Visit to a rental firm that lends robots by the month to small factories. They want a six-axis collaborative arm that tends machines, assembles, drives screws and dispenses beside people. Units come back knocked and scratched, most often with torn cables, and must go out again within days. They would take 500 a year.

What they need:
- 7 kg payload at 917 mm reach, shoulder axis to last wrist axis. The load's centre lies up to 100 mm ahead of the tool face, 50 mm at full reach.
- At least 180°/s on every axis. Travel of at least 300° each way, 140° at the elbow.
- Repeatability of ±0.05 mm.
- At most 25 kg, so that one fitter can lift it.
- IP54: dust and splashed water.
- ISO 10218-1: it stops on contact and holds its load when power fails.
- A depot fitter changes a failed joint within two hours, with hand tools.
- A status light and two teaching buttons at the tool.

What it must fit:
- Their stands: four M8 bolts on a 150 mm circle, and two opposite 6 mm dowels on the same circle, each 10° from a bolt. The top plate is 200 mm square. At the arm's base, only the connector may overhang it.
- Their control box: 48 V, EtherCAT and a stop loop, with 200 W in usual work.
- Their grippers: ISO 9409-1-50-4-M6, with M8 plugs. One has 8 pins (24 V, signals, RS485), the other 6 (24 V, EtherCAT).

The arm, without its box, should cost no more than 8,000 euros to build. The maker is a light-alloy foundry and machine shop. It has no money for pressure-casting tools, and it assembles by hand at the bench.

## Design

**A metre of lever**

I number the axes J1 to J6 from the base. J2 to J3 is 425 mm, J3 to J4 is 392, and J6 lies another 100 out: 917 together. The worst pose for the shoulder isn't quite that one. With the wrist bent, the load's centre is √(100² + 155²) = 184 mm from J4, so it hangs 1.00 m from J2. The payload alone then asks 7 × 9.81 × 1.00 = 69 N m. I estimate 67 N m more for the links, so J2 must hold about 136 N m.

J3 sees the payload at up to 392 + 228 = 620 mm, which is 43 N m, and roughly 25 from the forearm and wrist. J4 has the load at √(100² + 205²) = 228 mm when its centre is 100 ahead of the face: 16 N m, or about 17.5 with the wrist's own weight. J5 has 14 N m from the load. J6 carries the load's centre on its axis, and J1 stands upright, so both mainly accelerate.

**Two joints, each used three times**

Six equal joints would be simplest, but a large link weighs about 3 kg more than a small one by my estimate. Three large joints in the wrist would take the arm past 25 kg. Six tailored joints would need six sets of tools. I take one large joint for J1 to J3 and one small one for J4 to J6. J3 is then stronger than it needs to be, and the cost aim accepts that. The wrist is offset, because a wrist with crossing axes would need its own gears and housings.

Each joint is a T: the output at one end of the barrel, a cap at the other, the next connection at the side. Repeatability chooses the gear. A good planetary gear with 3 arcminutes of backlash lets the tool move 0.9 mm at one metre. A strain-wave gear has practically none, and its hollow middle leaves room for cables. Both sizes have a ratio of 101.

The large motor gives 2.1 N m lasting. Through the gear at 66 % efficiency that is 2.1 × 101 × 0.66 = 140 N m; the gear bears 204 at peak. The small one gives 0.4 × 101 × 0.60 = 24 N m, and 54 at peak. The spring-applied brakes hold 2.5 × 101 = 252 N m and 0.45 × 101 = 45 N m. I set 200°/s for J1 and J2 and 225°/s for the rest, which asks up to 225 / 6 × 101 = 3,790 rpm of the motors.

For contact I weigh a torque sensor in every joint against two encoders, one on the motor and one on the output. The cost aim decides for the encoders: their difference and the motor's current show a push.

**Cables that nobody can tear**

All cables run inside. A slip ring would allow endless turning, but the brief asks only 300° each way, so the cables simply twist in a tube through each joint. Finished plugs must pass, because a depot shouldn't solder. The bus plug is 10.7 × 4.4, or 11.6 across its corners, and that sets the wrist's bore at 12 mm. The large joints have 17. One full turn in the wrist's 91 mm tube lengthens the outermost wire's path by about 2 mm, so the wires slide freely in plastic bushes and are tied only at the boards. Every joint has its own drive board under the cap; power and EtherCAT pass from board to board. 200 W at 48 V is 4.2 A, well within the 1.5 mm² wires and 15 A plugs.

**Housings, links and their seams**

We need 1,500 housings of each size a year. Milling them from solid wastes metal and hours, and pressure casting is out of reach. Gravity die casting in A356 suits our foundry. The large housing's inside widens from the port into the barrel, which a straight-drawn steel core couldn't leave, so the core is sand. Foot and elbow are gravity die cast too, the foot without a core. Bores and faces are milled afterwards.

The caps take the knocks. They are moulded in PC-ABS, 2.5 and 2 mm thick, and held by three screws each, so a broken one is changed alone.

The upper arm could be a plain tube bonded into two cast ends. That saves metal, but puts glue where the moment is greatest and adds castings. I turn it from one thick 6061 tube: Ø80 with a 4 mm wall, flaring to Ø116. At J2's peak the waist has 204,000 / 17,300 = 12 MPa, so strength is no issue. The forearm carries less and is drawn tube, Ø77 with a 2.5 mm wall, bonded and pinned to the cast elbow and to a turned spigot. Even J3's peak gives only 25 MPa where the glue groove leaves 1.9 mm of wall, and about 75 beside a pin hole. 6061-T6 yields at about 240 and bears about 97 for 500 million reversals.

Between links, a spigot enters a socket, a pin in an open slot sets the angle, and radial screws hold it: twelve M4 or eight M3. Peak torque puts 204 / 0.051 / 12 = 333 N on each M4 and 54 / 0.033 / 8 = 205 N on each M3. Bending of that size doubles it on the outermost screw. The threads sit 0.1 mm off their countersinks, so the screws draw the faces together. A stretched rubber band covers them. An axial flange would need room outside the barrel for its screws.

The foot is Ø178, with its bolts in four open scallops. The same radial connection carries the tool head, which holds the buttons, the M8 sockets and a translucent ring that is both light and seal.

**From bench to stand**

Motor and shaft go into the carrier first, then the carrier into the housing from the output side, followed by the gear, wave generator and output flange. Brake, encoders and board enter from the cap's side. The joint is tested before it joins an arm. We build upward from the foot, threading the harness at each connection, and fit the caps last. For a repair the fitter opens the caps, cuts the cable ties, unplugs the harness, rolls back the two bands and undoes a ring of screws at each side.

**What holds, and what I still doubt**

- Payload and reach: the reach is met, the payload is to be tested. The shoulder holds 136 of 140 N m by estimate, so the controller lowers its acceleration at full stretch, and long work there shortens the gear's life. Before release I must work out the links' 67 N m from their weights, and the gear's life from its supplier's rated torque. J1's bearing must be checked against its supplier's tilting moment.
- Speed: to be tested at 48 V.
- Travel: met at five joints, with 360°, and 160° at the elbow. J2 and J4 are then still 146 mm apart, but the tool must point away. Missed at J2 on a stand: with the upper arm straight down, the elbow would meet the column, so J2 stays short of 180°. Clearing it would take a wider, heavier shoulder with the elbow outside, so I ask the rental firm: is less than 180° each way enough there? The cables' twisting life is to be tested.
- Repeatability: to be tested.
- Mass: 22 kg by estimate, under 25; to be weighed.
- IP54: to be tested. O-rings, bands, foam gaskets and the silicone ring close the outer seams. The EPDM bands don't like mineral oil, which machine tools can splash, so they must be moulded in an oil-resistant rubber such as HNBR instead.
- ISO 10218-1: missed until the brakes can be freed by hand; contact stopping is to be tested. The brakes hold the load, but have no hand release; pushing J1 round at 0.9 m takes at least 252 / 0.9 = 280 N. That is the weakest point for a trapped person. Before the arm works beside people, each brake must get a sealed hand release that works from outside the cap without power, can't be tripped by a knock and springs shut when let go. How it reaches the brake past board and encoders has still to be worked out, so the model doesn't have it. Someone must hold the arm meanwhile, because it can drop once J2 or J3 is free; how hard each joint is then to push is to be tested.
- Joint change in two hours: to be tested.
- Light and buttons: met, with two buttons and the light ring on the tool head.
- Stand: met, Ø178 on the 200 mm plate, with only the connector beyond it. The four M8 bolts and two opposite 6 mm dowels sit on the 150 mm circle, each dowel 10° from a bolt.
- Control box: 48 V and stop loop are met; 200 W is to be measured. EtherCAT is missed as drawn, because the large board's incoming bus pairs come out near 165 ohm by estimate, where 100 is wanted. Their width, their gap and their distance from the ground layer must be worked out for 100 ohm and the tracks laid anew before any large board is ordered, which may take more layers; then the bus is to be tested. The model still has the old tracks.
- Tool face and plugs: the face, with four M6 threads on a 50 mm circle and a 63 mm spigot, and both M8 sockets, with 8 and 6 pins, are met. EtherCAT at the 6-pin plug is missed as drawn, because it comes through the large boards and needs their new tracks too.
- 8,000 euros: not costed. Two joint sizes, gravity castings, the drawn forearm tube and the missing torque sensors serve it; the upper arm's turned-away metal and the six brake releases work against it.

design.py (build123d, millimetres) builds the pieces and their assembly, and ends with product, the parts list, where each made piece names the folder of its shop programs. Its other words: bodies: what moves as one, the first standing still; joins: how the copies of a body hold; joints: a tree, each at 0 in the pose drawn; couples: gears, screws, belts and cables; cables: drawn only; order: each copy with the way it comes from, and how far; show: about six seconds of the product at work; stands: false if it is held, hung or bolted down; mounted: what a wall, door or bench holds; in_place: wound, tied or threaded where it sits; yearly: how many are made in a year; spec: the ratings, loads, sizes and flows of such a product; drives: what moves each axis; tools: tool points with their payload. Part 1 of 3:

FILE: design.py
"""Six-axis collaborative arm: 7 kg payload, 917 mm reach, three large and three small joints."""

import math
from functools import cache
from typing import NamedTuple

from build123d import *


# ---------------------------------------------------------------- Links and pose
SHOULDER_HEIGHT = 122
UPPER_ARM = 425  # J2 to J3
FOREARM = 392  # J3 to J4
FOREARM_OFFSET = 131  # from the upper arm's centre line to the forearm's
WRIST_OFFSET = 127  # from the forearm's centre line to J5
TOOL_LENGTH = 105  # from J5 to the tool face
POSE = (0, -20, 90, 70, 90, 10)  # J1 to J6, from the upright arm

# ---------------------------------------------------------------- Shop allowances
LEAD = 0.5  # lead-in chamfer
SLIP = 0.02  # off the radius of a pilot that slides in by hand
BOND = 0.05  # glue line
FIT = 0.005  # off the radius of a finish-turned register that centres gear, motor or encoder; its screws draw it in
PLAY = 0.05  # off the radius of a link's spigot, which its face sets square, and of a flange that its bore does not centre
RETAIN = 0.01  # gap for retaining compound
TIGHT = 0.006  # on the radius of a ground journal: m5
PRESS = 0.015  # on the radius of a press fit
DRAW = 0.1  # a spigot's threads lie so much nearer its shoulder than the countersinks, so that the screws draw the faces together
SOFT_PRESS = 0.1  # on the radius of rubber that is pressed into a bore
STRETCH = 0.4  # off the bore's radius of a rubber band
PRINT = 20  # how far a core reaches out of its casting
PITCH = {2: 0.4, 2.5: 0.45, 3: 0.5, 4: 0.7, 6: 1}
CLEARANCE = {2: 2.4, 2.5: 2.9, 3: 3.4, 4: 4.5, 8: 9}
CAP_HEAD = {2: (3.8, 1.5), 2.5: (4.5, 2), 3: (5.5, 2.5), 4: (7, 3)}  # ISO 4762: head, key
SUNK_HEAD = {3: (6.72, 2), 4: (8.96, 2.5)}  # ISO 10642: head, key
PIN, PIN_HOLE, PIN_SLOT = 3, 3.02, 3.05  # clocking pin of every connection: retained in one part, sliding in the other
PILLAR_THREAD, PILLAR_FLATS, PILLAR_STUD, BOARD_PILLAR, CAP_PILLAR, BOARD_THICKNESS = 3, 5.5, 6, 8, 8, 1.6
CAP_FLOOR, CAP_WELL, CAP_BOSS, CAP_SCREW, CAP_WASHER = 3, 7.4, 10.6, 8, (3.2, 7, 0.5)  # the cap's screw wells
RIM_HEIGHT, RIM_SKIRT, RIM_PLAY = 7, 4, 0.5
GASKET, GASKET_WIDTH, GASKET_GAP = 3, 3.5, 2.15  # foam under the cap, squeezed by a third
SLIDE_PRESS, SLIDE_PLAY = 0.045, (0.15, 0.2)  # of the slide ring: radial and axial
GAP_CORD, GAP_GROOVE = 1.5, (2, 1.15)  # greased O-ring that runs in the slide ring, squeezed 13 %; its groove's width and depth


# ---------------------------------------------------------------- Joints
# Z runs along the axis toward the cap, X toward the side port, from where the two cross.
class LARGE:
    """J1 to J3: size 25 strain-wave gear, 80 mm motor."""

    name = "Large"
    r, wall = 58, 4
    out, face, port = -66, -67.5, 77  # the housing's end, the next link's end, the port's end
    band, band_wall = 11, 1.5
    rim, slant, rim_proud = 45, 20, 1.8
    blend = (36, 65)  # where the port's blend meets the barrel: at the sides, in the crotch
    cap_wall = 2.5
    # The cap's rings from the rim to the crown: x and z on the far side, x and z on the port's side, half width
    cap_rings = ((-56.2, 69, 55.7, 79.5, 55.9), (-55, 80.5, 54.8, 82.2, 54.9), (-43, 85.8, 52, 83.3, 50), (-27, 92.5, 24, 92.5, 27), (-6, 92.5, -6, 92.5, 0))
    pillar_r, pillar_angle = 49.2, 90
    # Connections
    spigot_r, spigot, spigot_bore_r = 51, 10.5, 43
    screws, screw, radial_screw, pin, screw_line = 12, 4, 12, 10, -5.4
    # Reducer and output bearing
    gear_r, gear_bolt_r, gear_screw, seat_r, seat = 55, 51, 35, 47, (-23, -11)
    spline_r, spline_bolt_r, spline_screws, spline_screw, spline = 42.5, 38.5, 16, 30, (-64, -50)
    race_r, outer_ring, inner_ring = 44, (-48.5, -32), (-50, -34)
    flex_r, flex_wall, teeth, flex_rim = 30.6, 0.6, (-58, -48), (-32, -28.7)
    collar_r, web, web_r = 53.4, -70, 43
    cord = 1.5
    # Motor and its shaft
    carrier_r, carrier_end, carrier_pilot, hub_r, hub_end = 46, 16, 1.7, 27, -41
    stator_r, stack, winding, rotor_r, rotor_bore_r = 40, (-18, 7), 5, 24.5, 20
    bearing, front_bearing, rear_bearing, washer = (35, 47, 7), -35, 11, (42, 0.5)
    snap_ring = (48.2, 1.5, 2.3)  # SB 47: groove, thickness, width
    seal, tube_seal = (35, 42, 4), (20, 26, 4)
    drive_r, flats, clip, nose, tail_r, shaft_bore_r = 16, 30, (30.3, 1.5, 3.6, 5.2), -62.5, 14.5, 12
    tube_r, tube_bore_r, tube_bearing = 10, 8.5, (20, 27, 4)
    # Brake, encoders and board
    plate_top, plate_screw, leg_screw = 21, (3, 12), (3, 30)
    brake_r, brake_top, brake_bolt_r, brake_screw = 34, 37, 30, (3, 20)
    shaft_end, ring_top, ring_r, reader = 42, 44.8, (18, 26), (13.5, 29, 14)
    deck, deck_r, leg, leg_fillet = 48.5, 32, 22, 10.5
    board_r, notch = 53, (39.5, 26)
    lead_r, motor_lead, by_port = 37.5, 3.5, (50, 7)
    motor_plug, motor_holes = (13, 5.4, 20), (3.5, 1.9)
    # Output at the joint, N m, as the gear bears; the motor gives the lasting torque through a gear of 66 % efficiency
    rated, peak = 140, 204


class SMALL:
    """J4 to J6: compact size 17 strain-wave gear, 52 mm motor."""

    name = "Small"
    r, wall = 39, 3.5
    out, face, port = -45, -46, 54
    band, band_wall = 10, 1.2
    rim, slant, rim_proud = 30, 25, 1.7
    blend = (22, 43.5)
    cap_wall = 2
    cap_rings = ((-37.7, 65, 37.9, 65.5, 37.8), (-37.2, 71.2, 37.4, 68.4, 37.3), (-31, 73.5, 35, 69.4, 34), (-21, 77, 13, 77, 17), (-8, 77, -8, 77, 0))
    pillar_r, pillar_angle = 31.2, 60
    # Connections
    spigot_r, spigot, spigot_bore_r = 33, 9.5, 26
    screws, screw, radial_screw, pin, screw_line = 8, 3, 10, 8, -5
    # Reducer and output bearing
    gear_r, gear_bolt_r, gear_screw, seat_r, seat = 36.5, 33.5, 25, 30.5, (-15, -7)
    spline_r, spline_bolt_r, spline_screws, spline_screw, spline = 28, 25.5, 8, 20, (-44, -34)
    race_r, outer_ring, inner_ring = 29.3, (-33, -21), (-34, -22.5)
    flex_r, flex_wall, teeth, flex_rim = 20.9, 0.5, (-39.5, -33), (-21, -18)
    collar_r, web, web_r = 35, -48.5, 28.7
    cord = 1
    # Motor and its shaft
    carrier_r, carrier_end, carrier_pilot, hub_r, hub_end = 30, 11, 1.5, 19, -29
    stator_r, stack, winding, rotor_r, rotor_bore_r = 26, (-11, 3), 3.5, 17, 14
    bearing, front_bearing, rear_bearing, washer = (25, 32, 4), -23.5, 7, (29.2, 0.3)
    snap_ring = (32.8, 1.2, 1.75)  # SB 32: groove, thickness, width
    seal, tube_seal = (25, 32, 4), (14, 20, 3)
    drive_r, flats, clip, nose, tail_r, shaft_bore_r = 12, 22.5, (22.9, 1.2, 3, 4.4), -42.5, 10.5, 8.5
    tube_r, tube_bore_r, tube_bearing = 7, 6, (15, 21, 4)
    # Brake, encoders and board
    plate_top, plate_screw, leg_screw = 16, (2, 10), (2, 20)
    brake_r, brake_top, brake_bolt_r, brake_screw = 24, 27, 21, (2, 14)
    shaft_end, ring_top, ring_r, reader = 32, 34.8, (14, 20.5), (10.5, 22, 11)
    deck, deck_r, leg, leg_fillet = 38.5, 23.5, 14, 6.5
    board_r, notch = 34.7, (21.5, 22)
    lead_r, motor_lead, by_port = 29.5, 2.5, (32, 7)
    motor_plug, motor_holes = (12.7, 5.8, 17.6), (3, 1)
    # Output at the joint, N m: lasting from the motor through a gear of 60 % efficiency, peak as the gear bears
    rated, peak = 24, 54


RATIO = 101  # flexspline fixed, circular spline turning
REGISTER, RIM_LIP, SKIRT, PLATE_SPIGOT = 2, (0.7, 1.5), 3.5, 3  # lips that centre spline and encoder plate, flexspline, output flange and brake plate
TUBE_HUB, TUBE_STOP = 3.5, 1.5  # wall and shoulder of the hub that the cable tube is pressed into
ENCODER_PLATE, LEG_SCREW_ANGLE, READER_HEIGHT, READER_SCREW = 5.5, 8, 3, (2, 8)
CODE_RING, SET_SCREW = 2, (2, 3)  # thickness of the encoders' rings; the screw that holds each
HEAT_BOSS_R, HEAT_BOSS_ANGLES, HEAT_PAD, HEAT_GAP = 16, (195, 255), 1.25, 1  # under the MOSFETs of the large boards
# Wave washer behind the motor's rear bearing: it presses with 50 N in the large joints and 17 N in the small
WASHER_WAVES, WASHER_GAP, WASHER_PRELOAD = 4, 1.2, 0.6
SNAP_PLAY, SNAP_GAP = 0.1, 20  # of the snap ring behind the front bearing: play in its groove, and degrees between its ends
STATOR_SLOTS, SLOT_MOUTH = 12, 2  # the mouth lies between the tips of two teeth
LEAD_ANGLES = {"motor encoder": 56, "motor": 88, "brake": 155, "output encoder": 205}  # from the first pillar
POWER_WIRE, BUS_CABLE, SIGNAL_LEAD, BEND = 2.2, 3.2, 1.3, 3.4  # cables bend at BEND diameters
AT_SLOT, IN_ROW, SLOT = 1.5, 2, 7  # the harness from the axis, under the board and at the output; width of the board's slot
POWER_PLUG, BUS_PLUG = (20, 10, 5), (7, 10.7, 4.4)  # socket and plug, mated
GH_PITCH, GH_ENDS, GH_WIDTH, GH_HEIGHT = 1.25, 3.2, 4.2, 7.3  # JST GH socket and plug, top entry, mated
# Unlike leads on one board have unlike numbers of ways; six are kept for the bus, whose plug would fit a top-entry socket too
WAYS = {"brake": 4, "output encoder": 5, "motor encoder": 8, "button": 2, "bus socket": 7, "signal socket": 8}
POWER_HOLES = ((-8, -2.5, 1.9), (-8, 2.5, 1.9), (2, -5.5, 1), (2, 5.5, 1))  # of an XT30 socket: x, y and diameter
GROMMET = (4, 1.5, 0.7)  # shank, head and wall
GROMMET_BEAD, GROMMET_PLAY, GROMMET_SLIT = 0.3, 0.1, (1.4, 45)  # its catch behind the flange's lip, its play there, and its slit's width and slant
HUB_BUSH = (3, 0.5, 2.5)  # shank, wall, and the flange's width
TIE, TIE_SPAN, TIE_HOLE, TIE_BACK = (2.5, 1), 6, 3, 2.2  # a cable tie's section, its two holes, and its room to plug and bend

# ---------------------------------------------------------------- Foot
FOOT_R, FOOT_RIM, FOOT_PAD, FOOT_WALL = 89, 19, 4.3, 5
FOOT_TOP = SHOULDER_HEIGHT + LARGE.face
FOOT_NECK = FOOT_TOP - LARGE.band
SCALLOP, SCALLOP_R, SCALLOP_FLOOR = 36, 22, 14
FOOT_BOLT, FOOT_BOLT_R, FOOT_DOWEL, FOOT_DOWEL_ANGLE = 8, 75, 6, 10  # four M8 on a 150 circle and two dowels
FOOT_FLAT, FOOT_BOSS, FOOT_BOSS_TOP = 70, 48, 41
SOCKET_HEIGHT, SOCKET_FLANGE, SOCKET_BODY, SOCKET_SCREWS = 22, (40, 28, 3), (24, 25), 30  # size 3A bulkhead housing
SOCKET_HOLE, SOCKET_GASKET, SOCKET_GAP, LATCH_PIVOT = 22, 1, 0.85, 14
BOTTOM_PLATE, BOTTOM_R, BOTTOM_SCREW_R, BOTTOM_SCREW = 3, 87.5, 53, (3, 10)
BOTTOM_GASKET, BOTTOM_GASKET_BORE_R, BOTTOM_SPACER = 1.5, 46, (3.2, 6, 1)  # the spacers set the squeeze
BOTTOM_LEVEL = FOOT_PAD - BOTTOM_SPACER[2] - BOTTOM_PLATE

# ---------------------------------------------------------------- Arms
UPPER_R, UPPER_BORE_R, FLARE, FLARE_LAND = 40, 36, 30, 1.5
UPPER_LENGTH = UPPER_ARM - 2 * LARGE.port
FORE_R, FORE_BORE_R, FORE_START = 38.5, 36, 74
FORE_LENGTH = FOREARM - SMALL.port - FORE_START
LAP, LAP_R, LAP_BORE_R = 25, 36.3, 31  # the forearm's bonded ends
LAP_PIN, LAP_GROOVE, LAP_STOP_R, LAP_STOP = 6, (4, 0.3), 37.3, 2  # their flush pins, the groove for the epoxy, and the spigot's stop
ELBOW_FACE = FOREARM_OFFSET + LARGE.face
ELBOW_BACK, ELBOW_ROOM = ((-58, -9), (-9, -39)), ((-55, -6), (-9, -36))  # what the outer curve leans on, outside and inside
SPACER = WRIST_OFFSET + SMALL.face - SMALL.port

# ---------------------------------------------------------------- Tool head, in the coordinates of J6
LIGHT_RING, LIGHT_WALL, LIGHT_SQUEEZE, TOOL_SHOULDER = (-93, -87), 1.6, 0.8, -97.5
TOOL_SPIGOT, TOOL_RECESS, TOOL_BOLT_R, TOOL_THREAD = 63, (31.5, 6), 25, 6  # ISO 9409-1-50-4-M6
TOOL_SCREW_R, TOOL_SCREW, TOOL_SCREWS, TOOL_WASHER = 35, (2.5, 14), 6, (2.7, 5, 0.5)
TOOL_PIN_R, TOOL_PIN, TOOL_PIN_SLOT = 34.7, 8, 4.3  # keys the flange to the body
TOOL_FITTINGS, BUTTON_ANGLE, BUTTON, TOOL_SOCKET = -67, 70, (12, 15), (8, 10)
TOOL_BORE_R, TOOL_LEDGE, TOOL_LEDGE_R, LIGHT_WAY = 32, (-85.3, -79.3), 24, (4, 3.5, 15)  # a light way's width, depth and angle
TOOL_BOARD_R, TOOL_BOARD_SCREW_R, TOOL_BOARD_SCREW, TOOL_PLUG_R = 30, 27, (2, 6), 19.5
TOOL_INLET_R, TOOL_INLET_ANGLES = 22, {"power": 235, "bus": 125}  # the backs of the harness's two sockets

UP, DOWN = (Align.CENTER, Align.CENTER, Align.MIN), (Align.CENTER, Align.CENTER, Align.MAX)
FLIP = Rot(180, 0, 0)


# ---------------------------------------------------------------- Features
def at(z):
    return Pos(0, 0, z)


def polar(r, angle, z=0):
    return Vector(r * math.cos(math.radians(angle)), r * math.sin(math.radians(angle)), z)


def circle_of(r, z, count, start=0, facing=1):
    """Places on a bolt circle; their Z points out of the face, up or down."""
    return [Rot(0, 0, start + k * 360 / count) * Pos(r, 0, z) * (Location() if facing > 0 else FLIP) for k in range(count)]


def around(r, z, count, start=0):
    """Places round a barrel; their Z points outward."""
    return [Rot(0, 0, start + k * 360 / count) * Pos(r, 0, z) * Rot(0, 90, 0) for k in range(count)]


def profile(*corners):
    """A half section through corners (r, z), or (r, z, chamfer)."""
    points = []
    for k, (r, z, *edge) in enumerate(corners):
        here = Vector(r, 0, z)
        sides = [Vector(c[0], 0, c[1]) for c in (corners[k - 1], corners[(k + 1) % len(corners)])]
        points += [here + (side - here).normalized() * edge[0] for side in sides] if edge else [here]
    return Face(Wire.make_polygon(points))


def ring(inner_r, outer_r, z0, z1):
    return profile((inner_r, z0), (outer_r, z0), (outer_r, z1), (inner_r, z1))


class Holes(NamedTuple):
    """A pattern of like holes, each drilled against the Z of its place."""

    name: str
    places: list
    d: float
    depth: float
    tap: float = 0
    tap_depth: float = 0
    sink: float = 0
    ream: bool = False


def tapped(name, places, size, length, through=False):
    return Holes(name, places, size - PITCH[size], length + 3 * PITCH[size], size, length + (2 * PITCH[size] if through else 0))


def drill(*patterns):
    for holes in patterns:
        r, over = holes.d / 2, 0.4
        if holes.tap:
            mouth = [(r, -holes.tap_depth), (holes.tap / 2, -holes.tap_depth), (holes.tap / 2, over)]
        elif holes.sink:
            mouth = [(r, r - holes.sink / 2), (holes.sink / 2 + over, over)]
        else:
            mouth = [(r, over)]
        bore = Solid.revolve(profile((0, -holes.depth), (r, -holes.depth), *mouth, (0, over)), 360, Axis.Z)
        with Locations(*holes.places):
            add(bore, mode=Mode.SUBTRACT)


def oval(x0, z0, x1, z1, half_width):
    """An ellipse through two points of the XZ plane: its centre and half axes."""
    a, b = Vector(x0, 0, z0), Vector(x1, 0, z1)
    return (a + b) / 2, (b - a) / 2, Vector(0, half_width, 0)


def skin(ovals, sides=(1, -1)):
    """A smooth skin from the first oval to the last, which leans on those between."""
    half_circle = (((0, 1), 1), ((2, 1), 1 / 3), ((2, -1), 1 / 3), ((0, -1), 1))
    weights = [[w for _, w in half_circle]] * len(ovals)
    return [Face.make_bezier_surface([[c + u * (a * side) + v * b for (a, b), _ in half_circle] for c, u, v in ovals], weights) for side in sides]


def closed(faces):
    """The solid inside these faces; flat faces shut their open ends."""
    sewn = Shell(faces)
    rims = [e for e in sewn.edges() if sum(e in f.edges() for f in sewn.faces()) == 1 and e.geom_type != GeomType.LINE and e.length > 1e-3]
    solid = Solid(Shell([*sewn.faces(), *(Face(w) for w in Wire.combine(rims))]))
    return solid if solid.volume > 0 else Solid(solid.wrapped.Reversed())


# ---------------------------------------------------------------- Connections
# A spigot enters a socket, a pin in a slot clocks it, radial screws hold it and a rubber band covers them.
# Both are drawn with the socket's end at z = 0 and the socket below it.
def seat_r(s):
    return s.r - s.band_wall


def radial_screws(s):
    """Each head bears on the side of its countersink that faces the socket's end."""
    return around(seat_r(s) - 0.2 + DRAW, s.screw_line + DRAW, s.screws, 180 / s.screws)


def clocking_pin(s):
    return around(seat_r(s), s.screw_line, 1)


def socket_holes(s, at=Location()):
    through = seat_r(s) - s.spigot_r + 1
    sunk = [at * place for place in around(seat_r(s), s.screw_line, s.screws, 180 / s.screws)]
    return [
        Holes("radial screws", sunk, CLEARANCE[s.screw], through, sink=SUNK_HEAD[s.screw][0] + 0.4),
        Holes("clocking pin", [at * place for place in clocking_pin(s)], PIN_HOLE, through, ream=True),
    ]


def spigot_holes(s, at=Location()):
    places = [at * place for place in around(s.spigot_r, s.screw_line + DRAW, s.screws, 180 / s.screws)]
    return [tapped("radial screws", places, s.screw, s.spigot_r - s.spigot_bore_r, through=True)]


def slot_depth(s):
    return s.spigot + s.screw_line + PIN / 2 + 0.3


def clocking_slot(s, at=Location()):
    """Open at the spigot's end, so that the connection comes apart with its pin in place."""
    with Locations(at * Pos((s.spigot_r + s.spigot_bore_r) / 2, 0, -s.spigot)):
        Box(s.spigot_r - s.spigot_bore_r + 2, PIN_SLOT, slot_depth(s), align=UP, mode=Mode.SUBTRACT)


def socket_cut(s):
    """What is machined from a cast socket: the bore, and the seat of the band."""
    with BuildPart() as cut:
        revolve(profile((0, -s.band), (s.spigot_r, -s.band), (s.spigot_r, -LEAD), (s.spigot_r + LEAD, 0), (0, 0)), Axis.Z)
        revolve(ring(seat_r(s), s.r + 2, -s.band, 0), Axis.Z)
    return cut.part


def port_place(s):
    return Pos(s.port, 0, 0) * Rot(0, 90, 0)


@cache
def make_seam_band(s):
    """Moulded under size, and stretched onto its seat."""
    bore = seat_r(s) - STRETCH
    with BuildPart() as band:
        revolve(profile((bore, -s.band), (s.r, -s.band, 0.4), (s.r, 0, 0.4), (bore, 0)), Axis.Z)
    return band.part


@cache
def make_slide_ring(s):
    """PTFE ring in the turning gap, pressed into the housing's mouth and shut in by the next link; the gap's O-ring runs in it and spreads it."""
    bore, lip, seat, sleeve = s.collar_r + SLIDE_PLAY[0], s.face + SLIDE_PLAY[1], s.gear_r + SLIDE_PRESS, s.spline[0] + SKIRT + 0.5
    with BuildPart() as slide:
        revolve(profile((bore, lip, 0.3), (s.r - 0.1, lip), (s.r - 0.1, s.out), (seat, s.out), (seat, sleeve, 0.3), (bore, sleeve)), Axis.Z)
    return slide.part


# ---------------------------------------------------------------- Housing and cap
def slant_plane(s, lift=0):
    return Plane(origin=(0, 0, s.rim + lift), x_dir=polar(1, 0) + Vector(0, 0, math.tan(math.radians(s.slant))), z_dir=Vector(-math.sin(math.radians(s.slant)), 0, math.cos(math.radians(s.slant))))


def slant_oval(s, r, lift):
    rise = r * math.tan(math.radians(s.slant))
    return oval(-r, s.rim + lift - rise, r, s.rim + lift + rise, r)


def tee(s, r, port_r, end, inset=0):
    """A barrel of radius r that blends into a port along X."""
    side, crotch, neck = s.blend[0], s.blend[1] - inset, s.port - s.band
    with BuildPart() as barrel:
        Cylinder(r, 2 * (PRINT - s.out) + 20, rotation=(0, 0, 180))
        with BuildSketch(Plane.XZ):
            far = side + (crotch - side) * (r + 1) / r
            Polygon((0, -side), (r + 1, -far), (r + 1, far), (0, side), align=None)
        extrude(amount=r + 1, both=True, mode=Mode.SUBTRACT)
    faces = [f for f in barrel.faces() if f.geom_type == GeomType.CYLINDER]
    for way in (1, -1):
        faces += skin([oval(neck, -way * port_r, neck, way * port_r, port_r), oval(-r, -way * r, r, way * r, r), oval(-r, way * (2 * side - crotch), r, way * crotch, r)], sides=(1,))
        curves = [Edge.make_bezier((neck, way * port_r, 0), (0, way * r, 0), (0, way * r, z)) for z in (side, -side)]
        faces.append(Face(Wire([*curves, Edge.make_line((0, way * r, side), (0, way * r, -side))])))
    with BuildPart() as body:
        add(closed(faces))
        with Locations(Pos(neck, 0, 0) * Rot(0, 90, 0)):
            Cylinder(port_r, end - neck, align=UP)
    return body.part


@cache
def housing_body(s, stock=0):
    """The housing's outside, with stock on its three faces."""
    with BuildPart() as body:
        add(tee(s, s.r, s.r, s.port + stock))
        split(bisect_by=Plane.XY.offset(s.out - stock), keep=Keep.TOP)
        split(bisect_by=slant_plane(s, RIM_SKIRT - GASKET_GAP + stock), keep=Keep.BOTTOM)
    return body.part


@cache
def housing_room(s, stock=1.5):
    """The cored inside, with stock on the seats."""
    with BuildPart() as room:
        add(tee(s, s.r - s.wall, s.spigot_r - stock, s.port + PRINT, s.wall))
        revolve(profile((s.r + 1, 2 * s.out), (s.r + 1, s.seat[1], 2), (s.seat_r - stock, s.seat[1], 1), (s.seat_r - stock, s.seat[0] - stock, 1),
                        (s.gear_r - stock - 0.5, s.seat[0] - stock, 1.5), (s.gear_r - stock - 0.5, 2 * s.out)), Axis.Z, mode=Mode.SUBTRACT)
    return room.part


def gear_screws(s, z):
    return circle_of(s.gear_bolt_r, z, s.screws, 180 / s.screws, facing=-1)


def housing_holes(s):
    return [tapped("reducer screws", gear_screws(s, s.seat[0]), s.screw, s.seat[1] - s.seat[0], through=True), *socket_holes(s, port_place(s))]


@cache
def make_housing(s):
    with BuildPart() as housing:
        add(housing_body(s))
        add(housing_room(s), mode=Mode.SUBTRACT)
        # Bore and shoulder for the reducer
        revolve(profile((0, s.out), (s.gear_r + LEAD, s.out), (s.gear_r, s.out + LEAD), (s.gear_r, s.seat[0]), (s.seat_r, s.seat[0]), (s.seat_r, s.seat[1] + 1), (0, s.seat[1] + 1)), Axis.Z, mode=Mode.SUBTRACT)
        add(port_place(s) * socket_cut(s), mode=Mode.SUBTRACT)
        drill(*housing_holes(s))
    return housing.part


def pillar_places(s, z):
    return circle_of(s.pillar_r, z, 3, s.pillar_angle)


def levels(s):
    """Heights of the encoder plate's deck, the board and the cap's bosses; the last two stand on three pillars each."""
    board = s.deck + ENCODER_PLATE + BOARD_PILLAR
    return s.deck, board, board + BOARD_THICKNESS + CAP_PILLAR


@cache
def cap_body(s, wall=0):
    """The cap's outside, or with a wall the room in it, down to the foot of the rim."""
    def inset(x0, z0, x1, z1, half_width, sink):
        shrink = wall * half_width / s.r
        return oval(x0 + shrink, z0 - sink * wall, x1 - shrink, z1 - sink * wall, half_width - shrink)

    side, corner, edge, crown, top = (inset(*row, sink) for row, sink in zip(s.cap_rings, (0.3, 0.9, 1, 1, 1)))
    if wall:
        rim = [slant_oval(s, s.r + RIM_PLAY + 0.1, 0), slant_oval(s, s.r + RIM_PLAY, RIM_SKIRT), slant_oval(s, s.r - wall - 0.5, RIM_SKIRT)]
    else:
        rim = [slant_oval(s, s.r + s.rim_proud + 0.1, 0), slant_oval(s, s.r + s.rim_proud - 0.1, RIM_HEIGHT - 0.6), slant_oval(s, s.r - 0.2, RIM_HEIGHT)]
    spans = [rim[:2], rim[1:], [rim[2], side], [side, corner, edge], [edge, crown, top]]
    return closed([face for span in spans for face in skin(span)])


@cache
def cap_bosses(s):
    """Three bosses that reach down to the pillars, each tied to the wall."""
    with BuildPart() as bosses:
        with BuildSketch(Plane.XY.offset(levels(s)[2])):
            with PolarLocations(s.pillar_r + 5, 3, s.pillar_angle):
                SlotCenterToCenter(10, CAP_BOSS)
        extrude(amount=20, taper=-1)
        add(cap_body(s, s.cap_wall / 2), mode=Mode.INTERSECT)
    return bosses.part


@cache
def cap_wells(s):
    floor = levels(s)[2] + CAP_FLOOR
    with BuildPart() as wells:
        with Locations(*pillar_places(s, floor)):
            Cone(CAP_WELL / 2, CAP_WELL / 2 + 0.35, 20, align=UP)
            Cylinder(CLEARANCE[PILLAR_THREAD] / 2, CAP_FLOOR, align=DOWN)
    return wells.part


@cache
def make_cap(s):
    with BuildPart() as cap:
        add(cap_body(s))
        add(cap_body(s, s.cap_wall), mode=Mode.SUBTRACT)
        add(cap_bosses(s))
        add(cap_wells(s), mode=Mode.SUBTRACT)
    return cap.part


def gasket_outlines(s):
    """Half axes outside and inside."""
    return [(r / math.cos(math.radians(s.slant)), r) for r in (s.r - 0.3, s.r - 0.3 - GASKET_WIDTH)]


@cache
def make_cap_gasket(s):
    """Closed-cell foam ring, stuck into the cap; it presses on the housing's slanted rim."""
    outside, inside = gasket_outlines(s)
    with BuildPart() as gasket:
        with BuildSketch():
            Ellipse(*outside)
            Ellipse(*inside, mode=Mode.SUBTRACT)
        extrude(amount=GASKET)
    return gasket.part


# ---------------------------------------------------------------- Foot
def scallops(grow=0):
    """The four corners that are cut away for the bolts."""
    with BuildSketch() as corners:
        with GridLocations(2 * (SCALLOP - grow) + FOOT_R, 2 * (SCALLOP - grow) + FOOT_R, 2, 2):
            RectangleRounded(FOOT_R, FOOT_R, SCALLOP_R + grow)
    return corners.sketch


@cache
def foot_room():
    """The hollow under the cone, open to the floor."""
    inner, throat, drop = FOOT_R - FOOT_WALL, LARGE.spigot_r - 1.5, FOOT_WALL / 2
    with BuildPart() as room:
        revolve(profile((0, -5), (inner + 0.7, -5), (inner, FOOT_RIM - drop), (throat, FOOT_NECK - drop), (0, FOOT_NECK - drop)), Axis.Z)
        with Locations(*circle_of(BOTTOM_SCREW_R, -5, 4, 45)):
            Cone(4, 5.5, FOOT_TOP, align=UP, mode=Mode.SUBTRACT)
        extrude(Pos(0, 0, -5) * scallops(FOOT_WALL), amount=FOOT_TOP, taper=-2, mode=Mode.SUBTRACT)
        with BuildSketch(Plane.XY.offset(-5)):
            with Locations((-FOOT_FLAT + FOOT_WALL + 1 - FOOT_R / 2, 0)):
                Rectangle(FOOT_R, 2 * FOOT_R)
        extrude(amount=FOOT_TOP, taper=-2, mode=Mode.SUBTRACT)
        with Locations((0, 0, -5)):
            Cone(throat + 0.5, throat - 1.7, FOOT_TOP + 10, align=UP)
    return room.part


@cache
def foot_body(stock=0):
    """The foot's outside, with stock on its machined faces."""
    with BuildPart() as body:
        revolve(profile((0, FOOT_PAD - stock), (FOOT_R, FOOT_PAD - stock), (FOOT_R - 0.4, FOOT_RIM), (LARGE.r, FOOT_NECK), (LARGE.r - 0.3, FOOT_TOP + stock), (0, FOOT_TOP + stock)), Axis.Z)
        with BuildSketch(Plane.XY.offset(FOOT_PAD)):
            with Locations((-FOOT_FLAT + 10, 0)):
                RectangleRounded(30, FOOT_BOSS, 3)
        extrude(amount=FOOT_BOSS_TOP - FOOT_PAD, taper=1.5)
        extrude(Pos(0, 0, SCALLOP_FLOOR + stock) * scallops(-stock), amount=FOOT_TOP, taper=-1.5 * bool(stock), mode=Mode.SUBTRACT)
    return body.part


SOCKET_PLACE = Pos(-FOOT_FLAT, 0, SOCKET_HEIGHT) * Rot(0, -90, 0) * Rot(0, 0, -90)


def socket_screws(z=0):
    return [SOCKET_PLACE * Pos(x, 0, z) for x in (-SOCKET_SCREWS / 2, SOCKET_SCREWS / 2)]


def bottom_screws(z):
    return circle_of(BOTTOM_SCREW_R, z, 4, 45, facing=-1)


def foot_holes():
    return [
        Holes("stand bolts", circle_of(FOOT_BOLT_R, 0, 4, 45, facing=-1), CLEARANCE[FOOT_BOLT], SCALLOP_FLOOR + 1),
        Holes("stand dowels", circle_of(FOOT_BOLT_R, 0, 2, 45 + FOOT_DOWEL_ANGLE, facing=-1), FOOT_DOWEL, 9, ream=True),
        tapped("bottom plate screws", bottom_screws(FOOT_PAD), BOTTOM_SCREW[0], BOTTOM_SCREW[1] - 2),
        tapped("connector screws", socket_screws(), 3, 9, through=True),
        Holes("cable way", [SOCKET_PLACE], SOCKET_HOLE, 24),
        *socket_holes(LARGE, Pos(0, 0, FOOT_TOP)),
    ]


@cache
def make_foot():
    with BuildPart() as foot:
        add(foot_body())
        with BuildSketch():
            Circle(FOOT_R)
            add(scallops(), mode=Mode.INTERSECT)
        extrude(amount=FOOT_PAD)
        split(bisect_by=Plane.YZ.offset(-FOOT_FLAT), keep=Keep.TOP)
        add(foot_room(), mode=Mode.SUBTRACT)
        add(Pos(0, 0, FOOT_TOP) * socket_cut(LARGE), mode=Mode.SUBTRACT)
        drill(*foot_holes())
    return foot.part


def bottom_plate_holes():
    size = BOTTOM_SCREW[0]
    return [Holes("screws", bottom_screws(0), CLEARANCE[size], BOTTOM_PLATE + 1, sink=SUNK_HEAD[size][0])]


def bottom_outline():
    with BuildSketch() as outline:
        Circle(BOTTOM_R)
        add(scallops(0.5), mode=Mode.SUBTRACT)
        split(bisect_by=Plane.YZ.offset(1 - FOOT_FLAT), keep=Keep.TOP)
    return outline.sketch


@cache
def make_bottom_plate():
    with BuildPart() as plate:
        extrude(bottom_outline(), amount=BOTTOM_PLATE)
        drill(*bottom_plate_holes())
    return plate.part


@cache
def make_bottom_gasket():
    """Closed-cell foam between foot and plate; it holds the spacers."""
    with BuildPart() as gasket:
        extrude(bottom_outline(), amount=BOTTOM_GASKET)
        drill(Holes("middle", [at(BOTTOM_GASKET)], 2 * BOTTOM_GASKET_BORE_R, BOTTOM_GASKET), Holes("spacers", bottom_screws(0), BOTTOM_SPACER[1], BOTTOM_GASKET))
    return gasket.part


@cache
def make_base_socket():
    """Size 3A bulkhead housing with its insert and pins for the latch."""
    (wide, high, thick), (side, long) = SOCKET_FLANGE, SOCKET_BODY
    with BuildPart() as socket:
        with BuildSketch():
            RectangleRounded(wide, high, 4)
            with GridLocations(SOCKET_SCREWS, 0, 2, 1):
                Circle(CLEARANCE[3] / 2, mode=Mode.SUBTRACT)
        extrude(amount=thick)
        with BuildSketch():
            RectangleRounded(side, side, 3)
        extrude(amount=long)
        with BuildSketch(Plane.XY.offset(long)):
            RectangleRounded(side - 3, side - 3, 2)
            with GridLocations(5, 6, 4, 2):
                Circle(0.8, mode=Mode.SUBTRACT)
        extrude(amount=-9, mode=Mode.SUBTRACT)
        with Locations(Pos(0, 0, LATCH_PIVOT) * Rot(90, 0, 0)):
            Cylinder(2.5, side + 8)
    return socket.part


@cache
def make_base_latch():
    # The connector's bail with its thumb tab
    side, long = SOCKET_BODY
    with BuildPart() as latch:
        with BuildSketch(Plane.XZ):
            Polygon((-4, LATCH_PIVOT - 4), (5, LATCH_PIVOT - 4), (18, long + 3), (18, long + 11), (10, long + 11), (-4, LATCH_PIVOT + 3), align=None)
            with Locations((0, LATCH_PIVOT)):
                Circle(2.5, mode=Mode.SUBTRACT)
        extrude(amount=side / 2 + 3.5, both=True)
        with Locations((-3, 0, 0)):
            Box(39.6, side + 4.6, 60 + 2 * long, mode=Mode.SUBTRACT)
        with Locations((17, 0, long)):
            Box(4, side + 4.6, 7, mode=Mode.SUBTRACT)
        with BuildSketch(Plane.XZ):
            Polygon((16.8, long + 9), (18, long + 8), (25, long + 17), (23.8, long + 18), align=None)
        extrude(amount=8.5, both=True)
    return latch.part


@cache
def make_socket_gasket():
    with BuildPart() as gasket:
        with BuildSketch():
            RectangleRounded(*SOCKET_FLANGE[:2], 4)
            Circle(SOCKET_HOLE / 2, mode=Mode.SUBTRACT)
            with GridLocations(SOCKET_SCREWS, 0, 2, 1):
                Circle(CLEARANCE[3] / 2, mode=Mode.SUBTRACT)
        extrude(amount=SOCKET_GASKET)
    return gasket.part


# ---------------------------------------------------------------- Arms
UPPER_FAR_END = Pos(0, 0, UPPER_LENGTH) * FLIP


def upper_arm_holes():
    return [*spigot_holes(LARGE), *spigot_holes(LARGE, UPPER_FAR_END)]


@cache
def make_upper_arm():
    s, middle = LARGE, UPPER_LENGTH / 2
    pilot = s.spigot_r - PLAY
    with BuildPart() as arm:
        with BuildSketch(Plane.XZ):
            with BuildLine():
                Polyline((UPPER_R, FLARE), (UPPER_R, middle), (UPPER_BORE_R, middle), (UPPER_BORE_R, FLARE - 8), (s.spigot_bore_r, 2), (s.spigot_bore_r, -s.spigot),
                         (pilot - LEAD, -s.spigot), (pilot, LEAD - s.spigot), (pilot, 0), (s.r, 0), (s.r, FLARE_LAND))
                TangentArc((UPPER_R, FLARE), (s.r, FLARE_LAND), tangent=(0, -1))
            make_face()
        revolve(axis=Axis.Z)
        mirror(about=Plane.XY.offset(middle))
        clocking_slot(s)
        clocking_slot(s, UPPER_FAR_END)
        drill(*upper_arm_holes())
    return arm.part


ELBOW_END = Pos(FORE_START, 0, 0) * Rot(0, 90, 0)


def elbow_bend(wide_r, narrow_r, back, wall=0):
    start, crotch = ELBOW_FACE - LARGE.band, (LARGE.r - wall, SMALL.r - wall)
    return closed(skin([oval(-wide_r, start, wide_r, start, wide_r), oval(*back[0], *crotch, -back[0][0]), oval(*back[1], *crotch, -back[1][1]), oval(FORE_START, -narrow_r, FORE_START, narrow_r, narrow_r)]))


@cache
def elbow_body(stock=0):
    """The elbow's outside, with stock on its ends."""
    lap = LAP_R - BOND
    with BuildPart() as body:
        add(elbow_bend(LARGE.r, SMALL.r, ELBOW_BACK))
        with Locations((0, 0, ELBOW_FACE - LARGE.band)):
            Cylinder(LARGE.r, LARGE.band + stock, align=UP)
        end = profile((0, 0), (SMALL.r, 0), (SMALL.r - 1, LAP + stock), (0, LAP + stock)) if stock else profile((0, 0), (lap, 0), (lap, LAP, LEAD), (0, LAP))
        revolve(ELBOW_END * end, Axis.X)
    return body.part


@cache
def elbow_room(stock=1.5):
    """The cored inside."""
    with BuildPart() as room:
        add(elbow_bend(LARGE.spigot_r - stock, LAP_BORE_R, ELBOW_ROOM, LARGE.wall))
        with Locations((0, 0, ELBOW_FACE - LARGE.band)):
            Cylinder(LARGE.spigot_r - stock, LARGE.band + PRINT, align=UP)
        with Locations(ELBOW_END):
            Cylinder(LAP_BORE_R, LAP + PRINT, align=UP)
    return room.part


def lap_holes(r, at=Location()):
    """Two pins lock each bonded end, and set J4 parallel to J3."""
    return Holes("lap pins", [at * place for place in around(r, LAP / 2, 2)], PIN_HOLE, r - LAP_BORE_R + 1, ream=True)


def elbow_holes():
    return [*socket_holes(LARGE, Pos(0, 0, ELBOW_FACE)), lap_holes(LAP_R, ELBOW_END)]


@cache
def make_elbow():
    with BuildPart() as elbow:
        add(elbow_body())
        add(elbow_room(), mode=Mode.SUBTRACT)
        add(Pos(0, 0, ELBOW_FACE) * socket_cut(LARGE), mode=Mode.SUBTRACT)
        drill(*elbow_holes())
    return elbow.part


FORE_ENDS = (Location(), Pos(0, 0, FORE_LENGTH) * FLIP)


def forearm_tube_holes():
    return [lap_holes(FORE_R, end) for end in FORE_ENDS]


@cache
def make_forearm_tube():
    """Epoxy is injected at one pin hole of each end, runs round the groove and shows at the other."""
    near, far, stop, (wide, deep) = LAP + 0.5, FORE_LENGTH - LAP - 0.5, FORE_LENGTH - LAP_STOP, LAP_GROOVE
    with BuildPart() as tube:
        revolve(profile((LAP_R, 0, LEAD), (FORE_R, 0), (FORE_R, FORE_LENGTH), (LAP_STOP_R + BOND, FORE_LENGTH, 0.3), (LAP_STOP_R + BOND, stop), (LAP_R, stop, 0.3),
                        (LAP_R, far), (FORE_BORE_R, far), (FORE_BORE_R, near), (LAP_R, near)), Axis.Z)
        for z in (LAP / 2, FORE_LENGTH - LAP / 2):
            revolve(ring(FORE_BORE_R, LAP_R + deep, z - wide / 2, z + wide / 2), Axis.Z, mode=Mode.SUBTRACT)
        drill(*forearm_tube_holes())
    return tube.part


def forearm_spigot_holes():
    return [*spigot_holes(SMALL), lap_holes(LAP_R)]


@cache
def make_forearm_spigot():
    """Bonded and pinned in the forearm's far end; it enters the port of J4, which bears on its stop."""
    s, lap = SMALL, LAP_R - BOND
    with BuildPart() as spigot:
        revolve(profile((s.spigot_bore_r, -s.spigot), (s.spigot_r - PLAY, -s.spigot, LEAD), (s.spigot_r - PLAY, 0), (LAP_STOP_R, 0), (LAP_STOP_R, LAP_STOP), (lap, LAP_STOP),
                        (lap, LAP, LEAD), (lap - 3, LAP), (lap - 3, 4), (s.spigot_bore_r, 1)), Axis.Z)
        clocking_slot(s)
        drill(*forearm_spigot_holes())
    return spigot.part


def spacer_holes():
    return [*socket_holes(SMALL, Pos(0, 0, SPACER)), *spigot_holes(SMALL)]


@cache
def make_wrist_spacer():
    """Between the output of J4 and the port of J5."""
    s, neck = SMALL, SPACER - SMALL.band
    with BuildPart() as spacer:
        revolve(profile((s.spigot_bore_r, -s.spigot), (s.spigot_r - PLAY, -s.spigot, LEAD), (s.spigot_r - PLAY, 0), (s.r, 0, 0.3), (s.r, neck, 0.3), (seat_r(s), neck),
                        (seat_r(s), SPACER), (s.spigot_r, SPACER, LEAD), (s.spigot_r, 4), (s.spigot_bore_r, 2)), Axis.Z)
        clocking_slot(s)
        drill(*spacer_holes())
    return spacer.part


# ---------------------------------------------------------------- Tool head
BUTTON_SEAT, TOOL_SOCKET_SEAT = SMALL.r - 1.5, SMALL.r - 0.6


def button_places(r=BUTTON_SEAT):
    return [place for side in (1, -1) for place in around(r, TOOL_FITTINGS, 1, side * BUTTON_ANGLE)]


def tool_socket_places(r=TOOL_SOCKET_SEAT):
    return around(r, TOOL_FITTINGS, 2)


def tool_screws(z):
    return circle_of(TOOL_SCREW_R, z, TOOL_SCREWS, 180 / TOOL_SCREWS, facing=-1)


def tool_board_screws(z):
    return circle_of(TOOL_BOARD_SCREW_R, z, 3, 0, facing=-1)


def tool_body_holes():
    s = SMALL
    return [
        tapped("flange screws", tool_screws(LIGHT_RING[1]), TOOL_SCREW[0], 7.5),
        Holes("flange pin", circle_of(TOOL_PIN_R, LIGHT_RING[1], 1, facing=-1), PIN_HOLE, TOOL_PIN / 2, ream=True),
        tapped("board screws", tool_board_screws(TOOL_LEDGE[0]), TOOL_BOARD_SCREW[0], TOOL_LEDGE[1] - TOOL_LEDGE[0], through=True),
        Holes("button seats", button_places(s.r), BUTTON[1] + 0.5, s.r - BUTTON_SEAT),
        Holes("buttons, fine thread", button_places(), BUTTON[0] - 0.75, 9, BUTTON[0], 8),
        Holes("socket seats", tool_socket_places(s.r), TOOL_SOCKET[1] + 0.5, s.r - TOOL_SOCKET_SEAT),
        Holes("sockets, fine thread", tool_socket_places(), TOOL_SOCKET[0] - 0.5, 9, TOOL_SOCKET[0], 8),
        *socket_holes(s, Pos(0, 0, s.face)),
    ]


@cache
def make_tool_body():
    s, front, neck = SMALL, LIGHT_RING[1], SMALL.face - SMALL.band
    with BuildPart() as body:
        revolve(profile((TOOL_BORE_R, front, LEAD), (s.r, front), (s.r, neck, 0.3), (seat_r(s), neck), (seat_r(s), s.face), (s.spigot_r, s.face, LEAD), (s.spigot_r, neck), (TOOL_BORE_R, neck),
                        (TOOL_BORE_R, TOOL_LEDGE[1]), (TOOL_LEDGE_R, TOOL_LEDGE[1]), (TOOL_LEDGE_R, TOOL_LEDGE[0]), (TOOL_BORE_R, TOOL_LEDGE[0])), Axis.Z)
        drill(*tool_body_holes())
    return body.part


@cache
def make_light_ring():
    """Translucent silicone, longer than its room: it also seals the flange to the body."""
    with BuildPart() as light:
        revolve(ring(SMALL.r - LIGHT_WALL, SMALL.r, 0, LIGHT_RING[1] - LIGHT_RING[0] + LIGHT_SQUEEZE), Axis.Z)
    return light.part


TOOL_SCREW_SEAT = TOOL_SHOULDER + TOOL_SCREW[0] + TOOL_WASHER[2]


def tool_flange_holes():
    return [
        tapped("tool screws", circle_of(TOOL_BOLT_R, -TOOL_LENGTH, 4, 45, facing=-1), TOOL_THREAD, 7.5),
        Holes("tool dowel", circle_of(TOOL_BOLT_R, -TOOL_LENGTH, 1, 180, facing=-1), TOOL_THREAD, 7, ream=True),
        Holes("flange screw heads", tool_screws(TOOL_SHOULDER), TOOL_WASHER[1] + 0.3, TOOL_SCREW_SEAT - TOOL_SHOULDER),
        Holes("flange screws", tool_screws(TOOL_SCREW_SEAT), CLEARANCE[TOOL_SCREW[0]], LIGHT_RING[1] - TOOL_SCREW_SEAT + 1),
    ]


@cache
def make_tool_flange():
    face, (lip, back), spigot, recess = -TOOL_LENGTH, LIGHT_RING, TOOL_SPIGOT / 2 - SLIP, TOOL_RECESS[0] / 2
    skirt, pilot, inside = SMALL.r - LIGHT_WALL, TOOL_BORE_R - SLIP, TOOL_BOARD_R + 0.5
    with BuildPart() as flange:
        revolve(profile((0, face + TOOL_RECESS[1]), (recess, face + TOOL_RECESS[1]), (recess, face, LEAD), (spigot, face, LEAD), (spigot, TOOL_SHOULDER), (SMALL.r, TOOL_SHOULDER, 0.8), (SMALL.r, lip),
                        (skirt, lip), (skirt, back, 0.3), (pilot, back), (pilot, back + 1.5, 0.3), (inside, back + 1.5), (inside, lip + 1), (0, lip + 1)), Axis.Z)
        with BuildSketch(Plane.XY.offset(back - LIGHT_WAY[1])):
            with PolarLocations(TOOL_SCREW_R, TOOL_SCREWS, -LIGHT_WAY[2]):
                Rectangle(12, LIGHT_WAY[0])
        extrude(amount=2 * LIGHT_WAY[1], mode=Mode.SUBTRACT)
        with Locations((TOOL_PIN_R, 0, back - TOOL_PIN_SLOT)):
            Box(12, PIN_SLOT, 2 * TOOL_PIN_SLOT, align=UP, mode=Mode.SUBTRACT)
        drill(*tool_flange_holes())
    return flange.part


@cache
def make_button():
    """Sealed push button, M12 x 0.75."""
    thread, bezel = BUTTON[0] / 2, BUTTON[1] / 2
    with BuildPart() as button:
        revolve(profile((0, -12), (thread - 1, -12), (thread - 1, -8), (thread, -8), (thread, 0), (bezel, 0), (bezel, 1.8, 0.8), (4.8, 1.8), (4.8, 1), (4.4, 1), (4.4, 2, 0.4), (0, 2)), Axis.Z)
    return button.part


@cache
def make_tool_socket():
    """M8 round socket under its screw cap."""
    thread, collar = TOOL_SOCKET[0] / 2, TOOL_SOCKET[1] / 2
    with BuildPart() as socket:
        revolve(profile((0, -11), (thread - 1, -11), (thread - 1, -8), (thread, -8), (thread, 0), (collar, 0), (collar, 2), (thread, 2), (thread, 3), (collar - 0.3, 3), (collar - 0.3, 8, 0.6), (0, 8)), Axis.Z)
    return socket.part


TOOL_BOARD_PLACE = at(TOOL_LEDGE[0]) * FLIP


def tool_board_outline():
    with BuildSketch() as outline:
        Circle(TOOL_BOARD_R)
        with PolarLocations(TOOL_BOARD_SCREW_R, 3):
            Circle(TOOL_BOARD_SCREW[0] / 2 + 0.1, mode=Mode.SUBTRACT)
        with Locations(*(spot for kind in HARNESS for spot in tie_holes(TOOL_BOARD_PLACE.inverse() * tool_inlet(kind), kind))):
            Circle(TIE_HOLE / 2, mode=Mode.SUBTRACT)
    return outline.sketch


@cache
def make_tool_board():
    """Tool signals, buttons and the lamps of the light ring."""
    with BuildPart() as board:
        extrude(tool_board_outline(), amount=BOARD_THICKNESS)
        drill(*power_plug_holes([TOOL_BOARD_PLACE.inverse() * tool_inlet("power")]))
    return board.part


# ---------------------------------------------------------------- Inside a joint: made pieces
def spline_screws(s, z):
    return circle_of(s.spline_bolt_r, z, s.spline_screws, facing=-1)


def spline_bore_r(s):
    return s.flex_r + s.flex_wall + 0.2


def groove(s):
    """Width and depth of a groove for the joint's O-ring cord."""
    return 1.4 * s.cord, 0.8 * s.cord


def groove_r(s, bolt_r):
    """The middle of a face groove just inside a circle of screws."""
    return bolt_r - CLEARANCE[s.screw] / 2 - 0.5 - groove(s)[0] / 2


def face_groove(s, bolt_r, z0, z1):
    middle, wide = groove_r(s, bolt_r), groove(s)[0]
    revolve(ring(middle - wide / 2, middle + wide / 2, z0, z1), Axis.Z, mode=Mode.SUBTRACT)


def gap_seal_level(s):
    return s.spline[0] + 1


def output_flange_holes(s):
    return [Holes("spline screws", spline_screws(s, s.web), CLEARANCE[s.screw], s.spline[0] - s.web + 1), *spigot_holes(s, Pos(0, 0, s.face))]

@cache
def make_output_flange(s):
    """Its skirt centres it on the circular spline; it carries the next link on its spigot, and the cable tube in its hub."""
    end, back, spigot, hub, stop = s.face - s.spigot, s.spline[0], s.spigot_r - PLAY, s.tube_r + TUBE_HUB, tube_ends(s)[0]
    (wide, deep), seal = GAP_GROOVE, gap_seal_level(s)
    with BuildPart() as flange:
        revolve(profile((s.tube_bore_r, end, 0.4), (hub, end), (hub, s.web), (s.web_r, s.web), (s.web_r, end), (spigot, end, LEAD), (spigot, s.face), (s.collar_r, s.face), (s.collar_r, back + SKIRT, LEAD),
                        (s.spline_r, back + SKIRT, 0.3), (s.spline_r, back), (s.tube_r, back, LEAD), (s.tube_r, stop), (s.tube_bore_r, stop)), Axis.Z)
        revolve(ring(s.collar_r - deep, s.collar_r, seal - wide / 2, seal + wide / 2), Axis.Z, mode=Mode.SUBTRACT)
        face_groove(s, s.spline_bolt_r, back - groove(s)[1], back)
        clocking_slot(s, at(s.face))
        drill(*output_flange_holes(s))
    return flange.part


def tube_ends(s):
    return s.face - s.spigot + TUBE_STOP, s.ring_top + 2.5


@cache
def make_cable_tube(s):
    """Shields the cables from the motor shaft, and brings the output's angle to the rear. The harness's plugs pass through it; its mouth is countersunk for the grommet's bead."""
    (front, rear), seat, shank = tube_ends(s), s.tube_r + PRESS, s.tube_r - FIT
    mouth, throat = s.tube_bore_r + GROMMET_BEAD + GROMMET_PLAY, front + GROMMET[0] - TUBE_STOP
    with BuildPart() as tube:
        revolve(profile((mouth, front), (seat, front, 0.3), (seat, s.spline[0]), (shank, s.spline[0]), (shank, rear, 0.3), (s.tube_bore_r, rear), (s.tube_bore_r, throat)), Axis.Z)
    return tube.part


def tube_bearing_level(s):
    return s.deck + 0.5


def hub_top(s):
    return tube_bearing_level(s) + s.tube_bearing[2]


def hub_screw(s):
    return around(s.tube_r - FIT + SET_SCREW[1], s.ring_top + 1.4, 1, 180)


def encoder_hub_holes(s):
    return [tapped("set screw", hub_screw(s), *SET_SCREW, through=True)]


@cache
def make_encoder_hub(s):
    """Stops on the cable tube's end, where a set screw holds it; it carries the output's code ring, and runs in the tube bearing."""
    bottom, top, stop = s.ring_top - CODE_RING, hub_top(s), tube_ends(s)[1]
    seat, collar, journal = s.tube_r + 1 - RETAIN, s.tube_r + SET_SCREW[1], s.tube_bearing[0] / 2 - FIT
    mouth, floor = s.tube_bore_r + HUB_BUSH[1], top - HUB_BUSH[0] - 0.2
    with BuildPart() as hub:
        revolve(profile((s.tube_r, bottom, 0.3), (seat, bottom, 0.3), (seat, s.ring_top), (collar, s.ring_top), (collar, s.deck, 0.2), (journal, s.deck), (journal, top, 0.3),
                        (mouth, top, 0.3), (mouth, floor), (s.tube_bore_r, floor), (s.tube_bore_r, stop), (s.tube_r, stop)), Axis.Z)
        drill(*encoder_hub_holes(s))
    return hub.part


def plate_screws(s, z, legs=False):
    """Three hold the brake plate; three more pass through it from the encoder plate's legs."""
    return circle_of((s.stator_r + s.carrier_r) / 2, z, 3, s.pillar_angle + LEG_SCREW_ANGLE + (0 if legs else 60))


def plate_screw_grip(s):
    return s.plate_screw[1] - s.plate_top + s.carrier_end


def carrier_holes(s):
    return [
        Holes("reducer screws", gear_screws(s, s.flex_rim[1]), CLEARANCE[s.screw], s.seat[0] - s.flex_rim[1] + 1),
        tapped("plate screws", plate_screws(s, s.carrier_end) + plate_screws(s, s.carrier_end, legs=True), s.plate_screw[0], plate_screw_grip(s) + 1),
    ]


def rim_bore_r(s):
    """The recess in the flexspline's rim, which centres the motor."""
    return s.race_r + 0.3


def front_bearing_back(s):
    return s.front_bearing + s.bearing[2]


@cache
def make_motor_carrier(s):
    """Cup for the stator; its floor holds the lip seal, and the front bearing between a shoulder and a snap ring. Its flange lies under the reducer."""
    front, back, floor = s.flex_rim[1], s.seat[0], s.stack[0] - s.winding - 2
    seal, bearing, stator, shoulder = s.seal[1] / 2, s.bearing[1] / 2 + RETAIN, s.stator_r + BOND, (s.bearing[0] + s.bearing[1]) / 4
    pilot, step = rim_bore_r(s) - FIT, front - s.carrier_pilot
    with BuildPart() as carrier:
        revolve(profile((seal, s.hub_end, LEAD), (s.hub_r, s.hub_end, LEAD), (s.hub_r, step), (pilot, step, 0.3), (pilot, front), (s.gear_r - PLAY, front, 0.3), (s.gear_r - PLAY, back, LEAD), (s.carrier_r, back),
                        (s.carrier_r, s.carrier_end, LEAD), (stator, s.carrier_end, LEAD), (stator, s.stack[0]), (s.stator_r - 1, s.stack[0]), (s.stator_r - 1, floor), (bearing, floor, LEAD),
                        (bearing, s.front_bearing), (shoulder, s.front_bearing), (shoulder, s.hub_end + s.seal[2]), (seal, s.hub_end + s.seal[2])), Axis.Z)
        revolve(ring(shoulder, s.snap_ring[0] / 2, front_bearing_back(s), front_bearing_back(s) + s.snap_ring[1] + SNAP_PLAY), Axis.Z, mode=Mode.SUBTRACT)
        face_groove(s, s.gear_bolt_r, front, front + groove(s)[1])
        drill(*carrier_holes(s))
    return carrier.part


def flats_spans(s):
    """Where the shaft has two flats: under the wave generator, and under the brake's disc, which floats on them."""
    return (s.nose, s.teeth[1]), (s.plate_top, s.brake_top + 1)


@cache
def make_motor_shaft(s):
    journal, seat, seal = s.bearing[0] / 2 + TIGHT, s.rotor_bore_r - BOND, s.tube_seal[1] / 2
    (_, cam), (brake, tail) = flats_spans(s)
    shoulder, collar = front_bearing_back(s), s.stack[0]
    with BuildPart() as shaft:
        revolve(profile((seal, s.nose, 0.3), (s.drive_r - FIT, s.nose, 0.3), (s.drive_r - FIT, cam), (journal, cam, 0.2), (journal, shoulder), (seat, shoulder), (seat, collar - 2), (seat + 1.5, collar - 2),
                        (seat + 1.5, collar), (seat, collar), (seat, s.rear_bearing, 0.3), (journal, s.rear_bearing), (journal, brake, 0.3), (s.drive_r - SLIP, brake), (s.drive_r - SLIP, tail),
                        (s.tail_r - SLIP, tail), (s.tail_r - SLIP, s.shaft_end, 0.3), (s.shaft_bore_r, s.shaft_end), (s.shaft_bore_r, s.nose + s.tube_seal[2]), (seal, s.nose + s.tube_seal[2])), Axis.Z)
        revolve(ring(s.clip[0] / 2, s.drive_r, s.teeth[0] - s.clip[1] - 0.1, s.teeth[0]), Axis.Z, mode=Mode.SUBTRACT)
        for start, end in flats_spans(s):
            with BuildSketch(Plane.XY.offset(start)):
                with GridLocations(0, s.flats - 2 * SLIP + 4, 1, 2):
                    Rectangle(2 * s.drive_r, 4)
            extrude(amount=end - start, mode=Mode.SUBTRACT)
    return shaft.part


def brake_screws(s, z):
    return circle_of(s.brake_bolt_r, z, 3, s.pillar_angle)


def lead_place(s, lead, r, z):
    return Rot(0, 0, s.pillar_angle + LEAD_ANGLES[lead]) * Pos(r, 0, z)


def brake_plate_holes(s):
    thick = s.plate_top - s.carrier_end
    return [
        Holes("carrier screws", plate_screws(s, s.plate_top) + plate_screws(s, s.plate_top, legs=True), CLEARANCE[s.plate_screw[0]], thick + PLATE_SPIGOT + 0.5),
        tapped("brake screws", brake_screws(s, s.plate_top), s.brake_screw[0], thick + PLATE_SPIGOT, through=True),
    ]


def lead_notch(s):
    """Width of the open notch, tumbled smooth, in which the motor's sleeved lead lies still; and the radius at which its round end is centred."""
    return s.motor_lead + 1.5, s.stator_r - 3.5


@cache
def make_brake_plate(s):
    """Closes the carrier, in whose bore its spigot centres it; it holds the rear bearing, and carries brake and encoder plate."""
    bearing, floor, shoulder = s.bearing[1] / 2 + FIT, s.rear_bearing + s.bearing[2] + WASHER_GAP, (s.bearing[0] + s.bearing[1]) / 4
    boss, spigot, front, rim, (wide, inside) = s.bearing[1] / 2 + 2.5, s.stator_r + BOND - FIT, s.carrier_end - PLATE_SPIGOT, s.carrier_r - FIT, lead_notch(s)
    with BuildPart() as plate:
        revolve(profile((bearing, s.rear_bearing, 0.3), (boss, s.rear_bearing, 0.3), (boss, front), (spigot, front, 0.3), (spigot, s.carrier_end), (rim, s.carrier_end), (rim, s.plate_top, 0.3),
                        (shoulder, s.plate_top), (shoulder, floor), (bearing, floor)), Axis.Z)
        with BuildSketch(Plane(lead_place(s, "motor", s.carrier_r, front))):
            SlotCenterToCenter(2 * (s.carrier_r - inside), wide)
        extrude(amount=s.plate_top - front, mode=Mode.SUBTRACT)
        drill(*brake_plate_holes(s))
    return plate.part


def reader_screws(s):
    """In the reader's own coordinates."""
    return [(s.reader[1] - 3.5, side * (s.reader[2] / 2 - 2.5)) for side in (1, -1)]


def reader_places(s, z):
    return [lead_place(s, lead, 0, z) for lead in ("motor encoder", "output encoder")]


def reader_screw_places(s, z):
    return [place * Pos(x, y, 0) for place in reader_places(s, z) for x, y in reader_screws(s)]


def leg_screw_seat(s):
    return s.carrier_end - plate_screw_grip(s) + s.leg_screw[1]


def encoder_plate_holes(s):
    top, seat, size = s.deck + ENCODER_PLATE, leg_screw_seat(s), s.leg_screw[0]
    return [
        Holes("leg screw heads", plate_screws(s, top, legs=True), CAP_HEAD[size][0] + 0.5, top - seat),
        Holes("leg screws", plate_screws(s, seat, legs=True), CLEARANCE[size], seat - s.plate_top + 0.5),
        tapped("pillars", pillar_places(s, top), PILLAR_THREAD, PILLAR_STUD + 1),
        Holes("reader screws", reader_screw_places(s, top), CLEARANCE[READER_SCREW[0]], ENCODER_PLATE + 1),
    ]


def legs_r(s):
    return s.pillar_r + 2.8


def encoder_cup(s):
    """The encoder plate's half section, before its windows are cut."""
    (bore, outside, _), top, foot, inside = s.tube_bearing, s.deck + ENCODER_PLATE, s.plate_top - REGISTER, s.stator_r - 1
    seat, floor, shoulder = outside / 2 + RETAIN, hub_top(s), (bore + outside) / 4
    return profile((s.carrier_r, foot, 0.3), (legs_r(s), foot), (legs_r(s), top), (shoulder, top), (shoulder, floor), (seat, floor), (seat, s.deck, 0.3), (inside, s.deck), (inside, s.plate_top), (s.carrier_r, s.plate_top))


def encoder_plate_outline(s):
    """A disc with three arms."""
    with BuildSketch() as outline:
        Circle(s.deck_r)
        with PolarLocations(s.pillar_r, 3, s.pillar_angle):
            Rectangle(s.pillar_r, s.leg)
        fillet([v for v in outline.vertices() if abs(Vector(v).length - s.deck_r) < 0.01 and abs(v.Y) > 0.01], s.leg_fillet)
    return outline.sketch


def heat_boss(z0, z1):
    start, end = HEAT_BOSS_ANGLES
    revolve(Rot(0, 0, start) * ring(HEAT_BOSS_R, LARGE.deck_r, z0, z1), Axis.Z, end - start)


@cache
def make_encoder_plate(s):
    """A deck on three legs, centred on the brake plate's rim. It carries the readers, the tube bearing and the board, whose heat it leads to the housing."""
    with BuildPart() as plate:
        revolve(encoder_cup(s), Axis.Z)
        extrude(encoder_plate_outline(s), amount=levels(s)[1], mode=Mode.INTERSECT)
        if s is LARGE:
            heat_boss(s.deck + ENCODER_PLATE, levels(s)[1] - HEAT_GAP)
        drill(*encoder_plate_holes(s))
    return plate.part
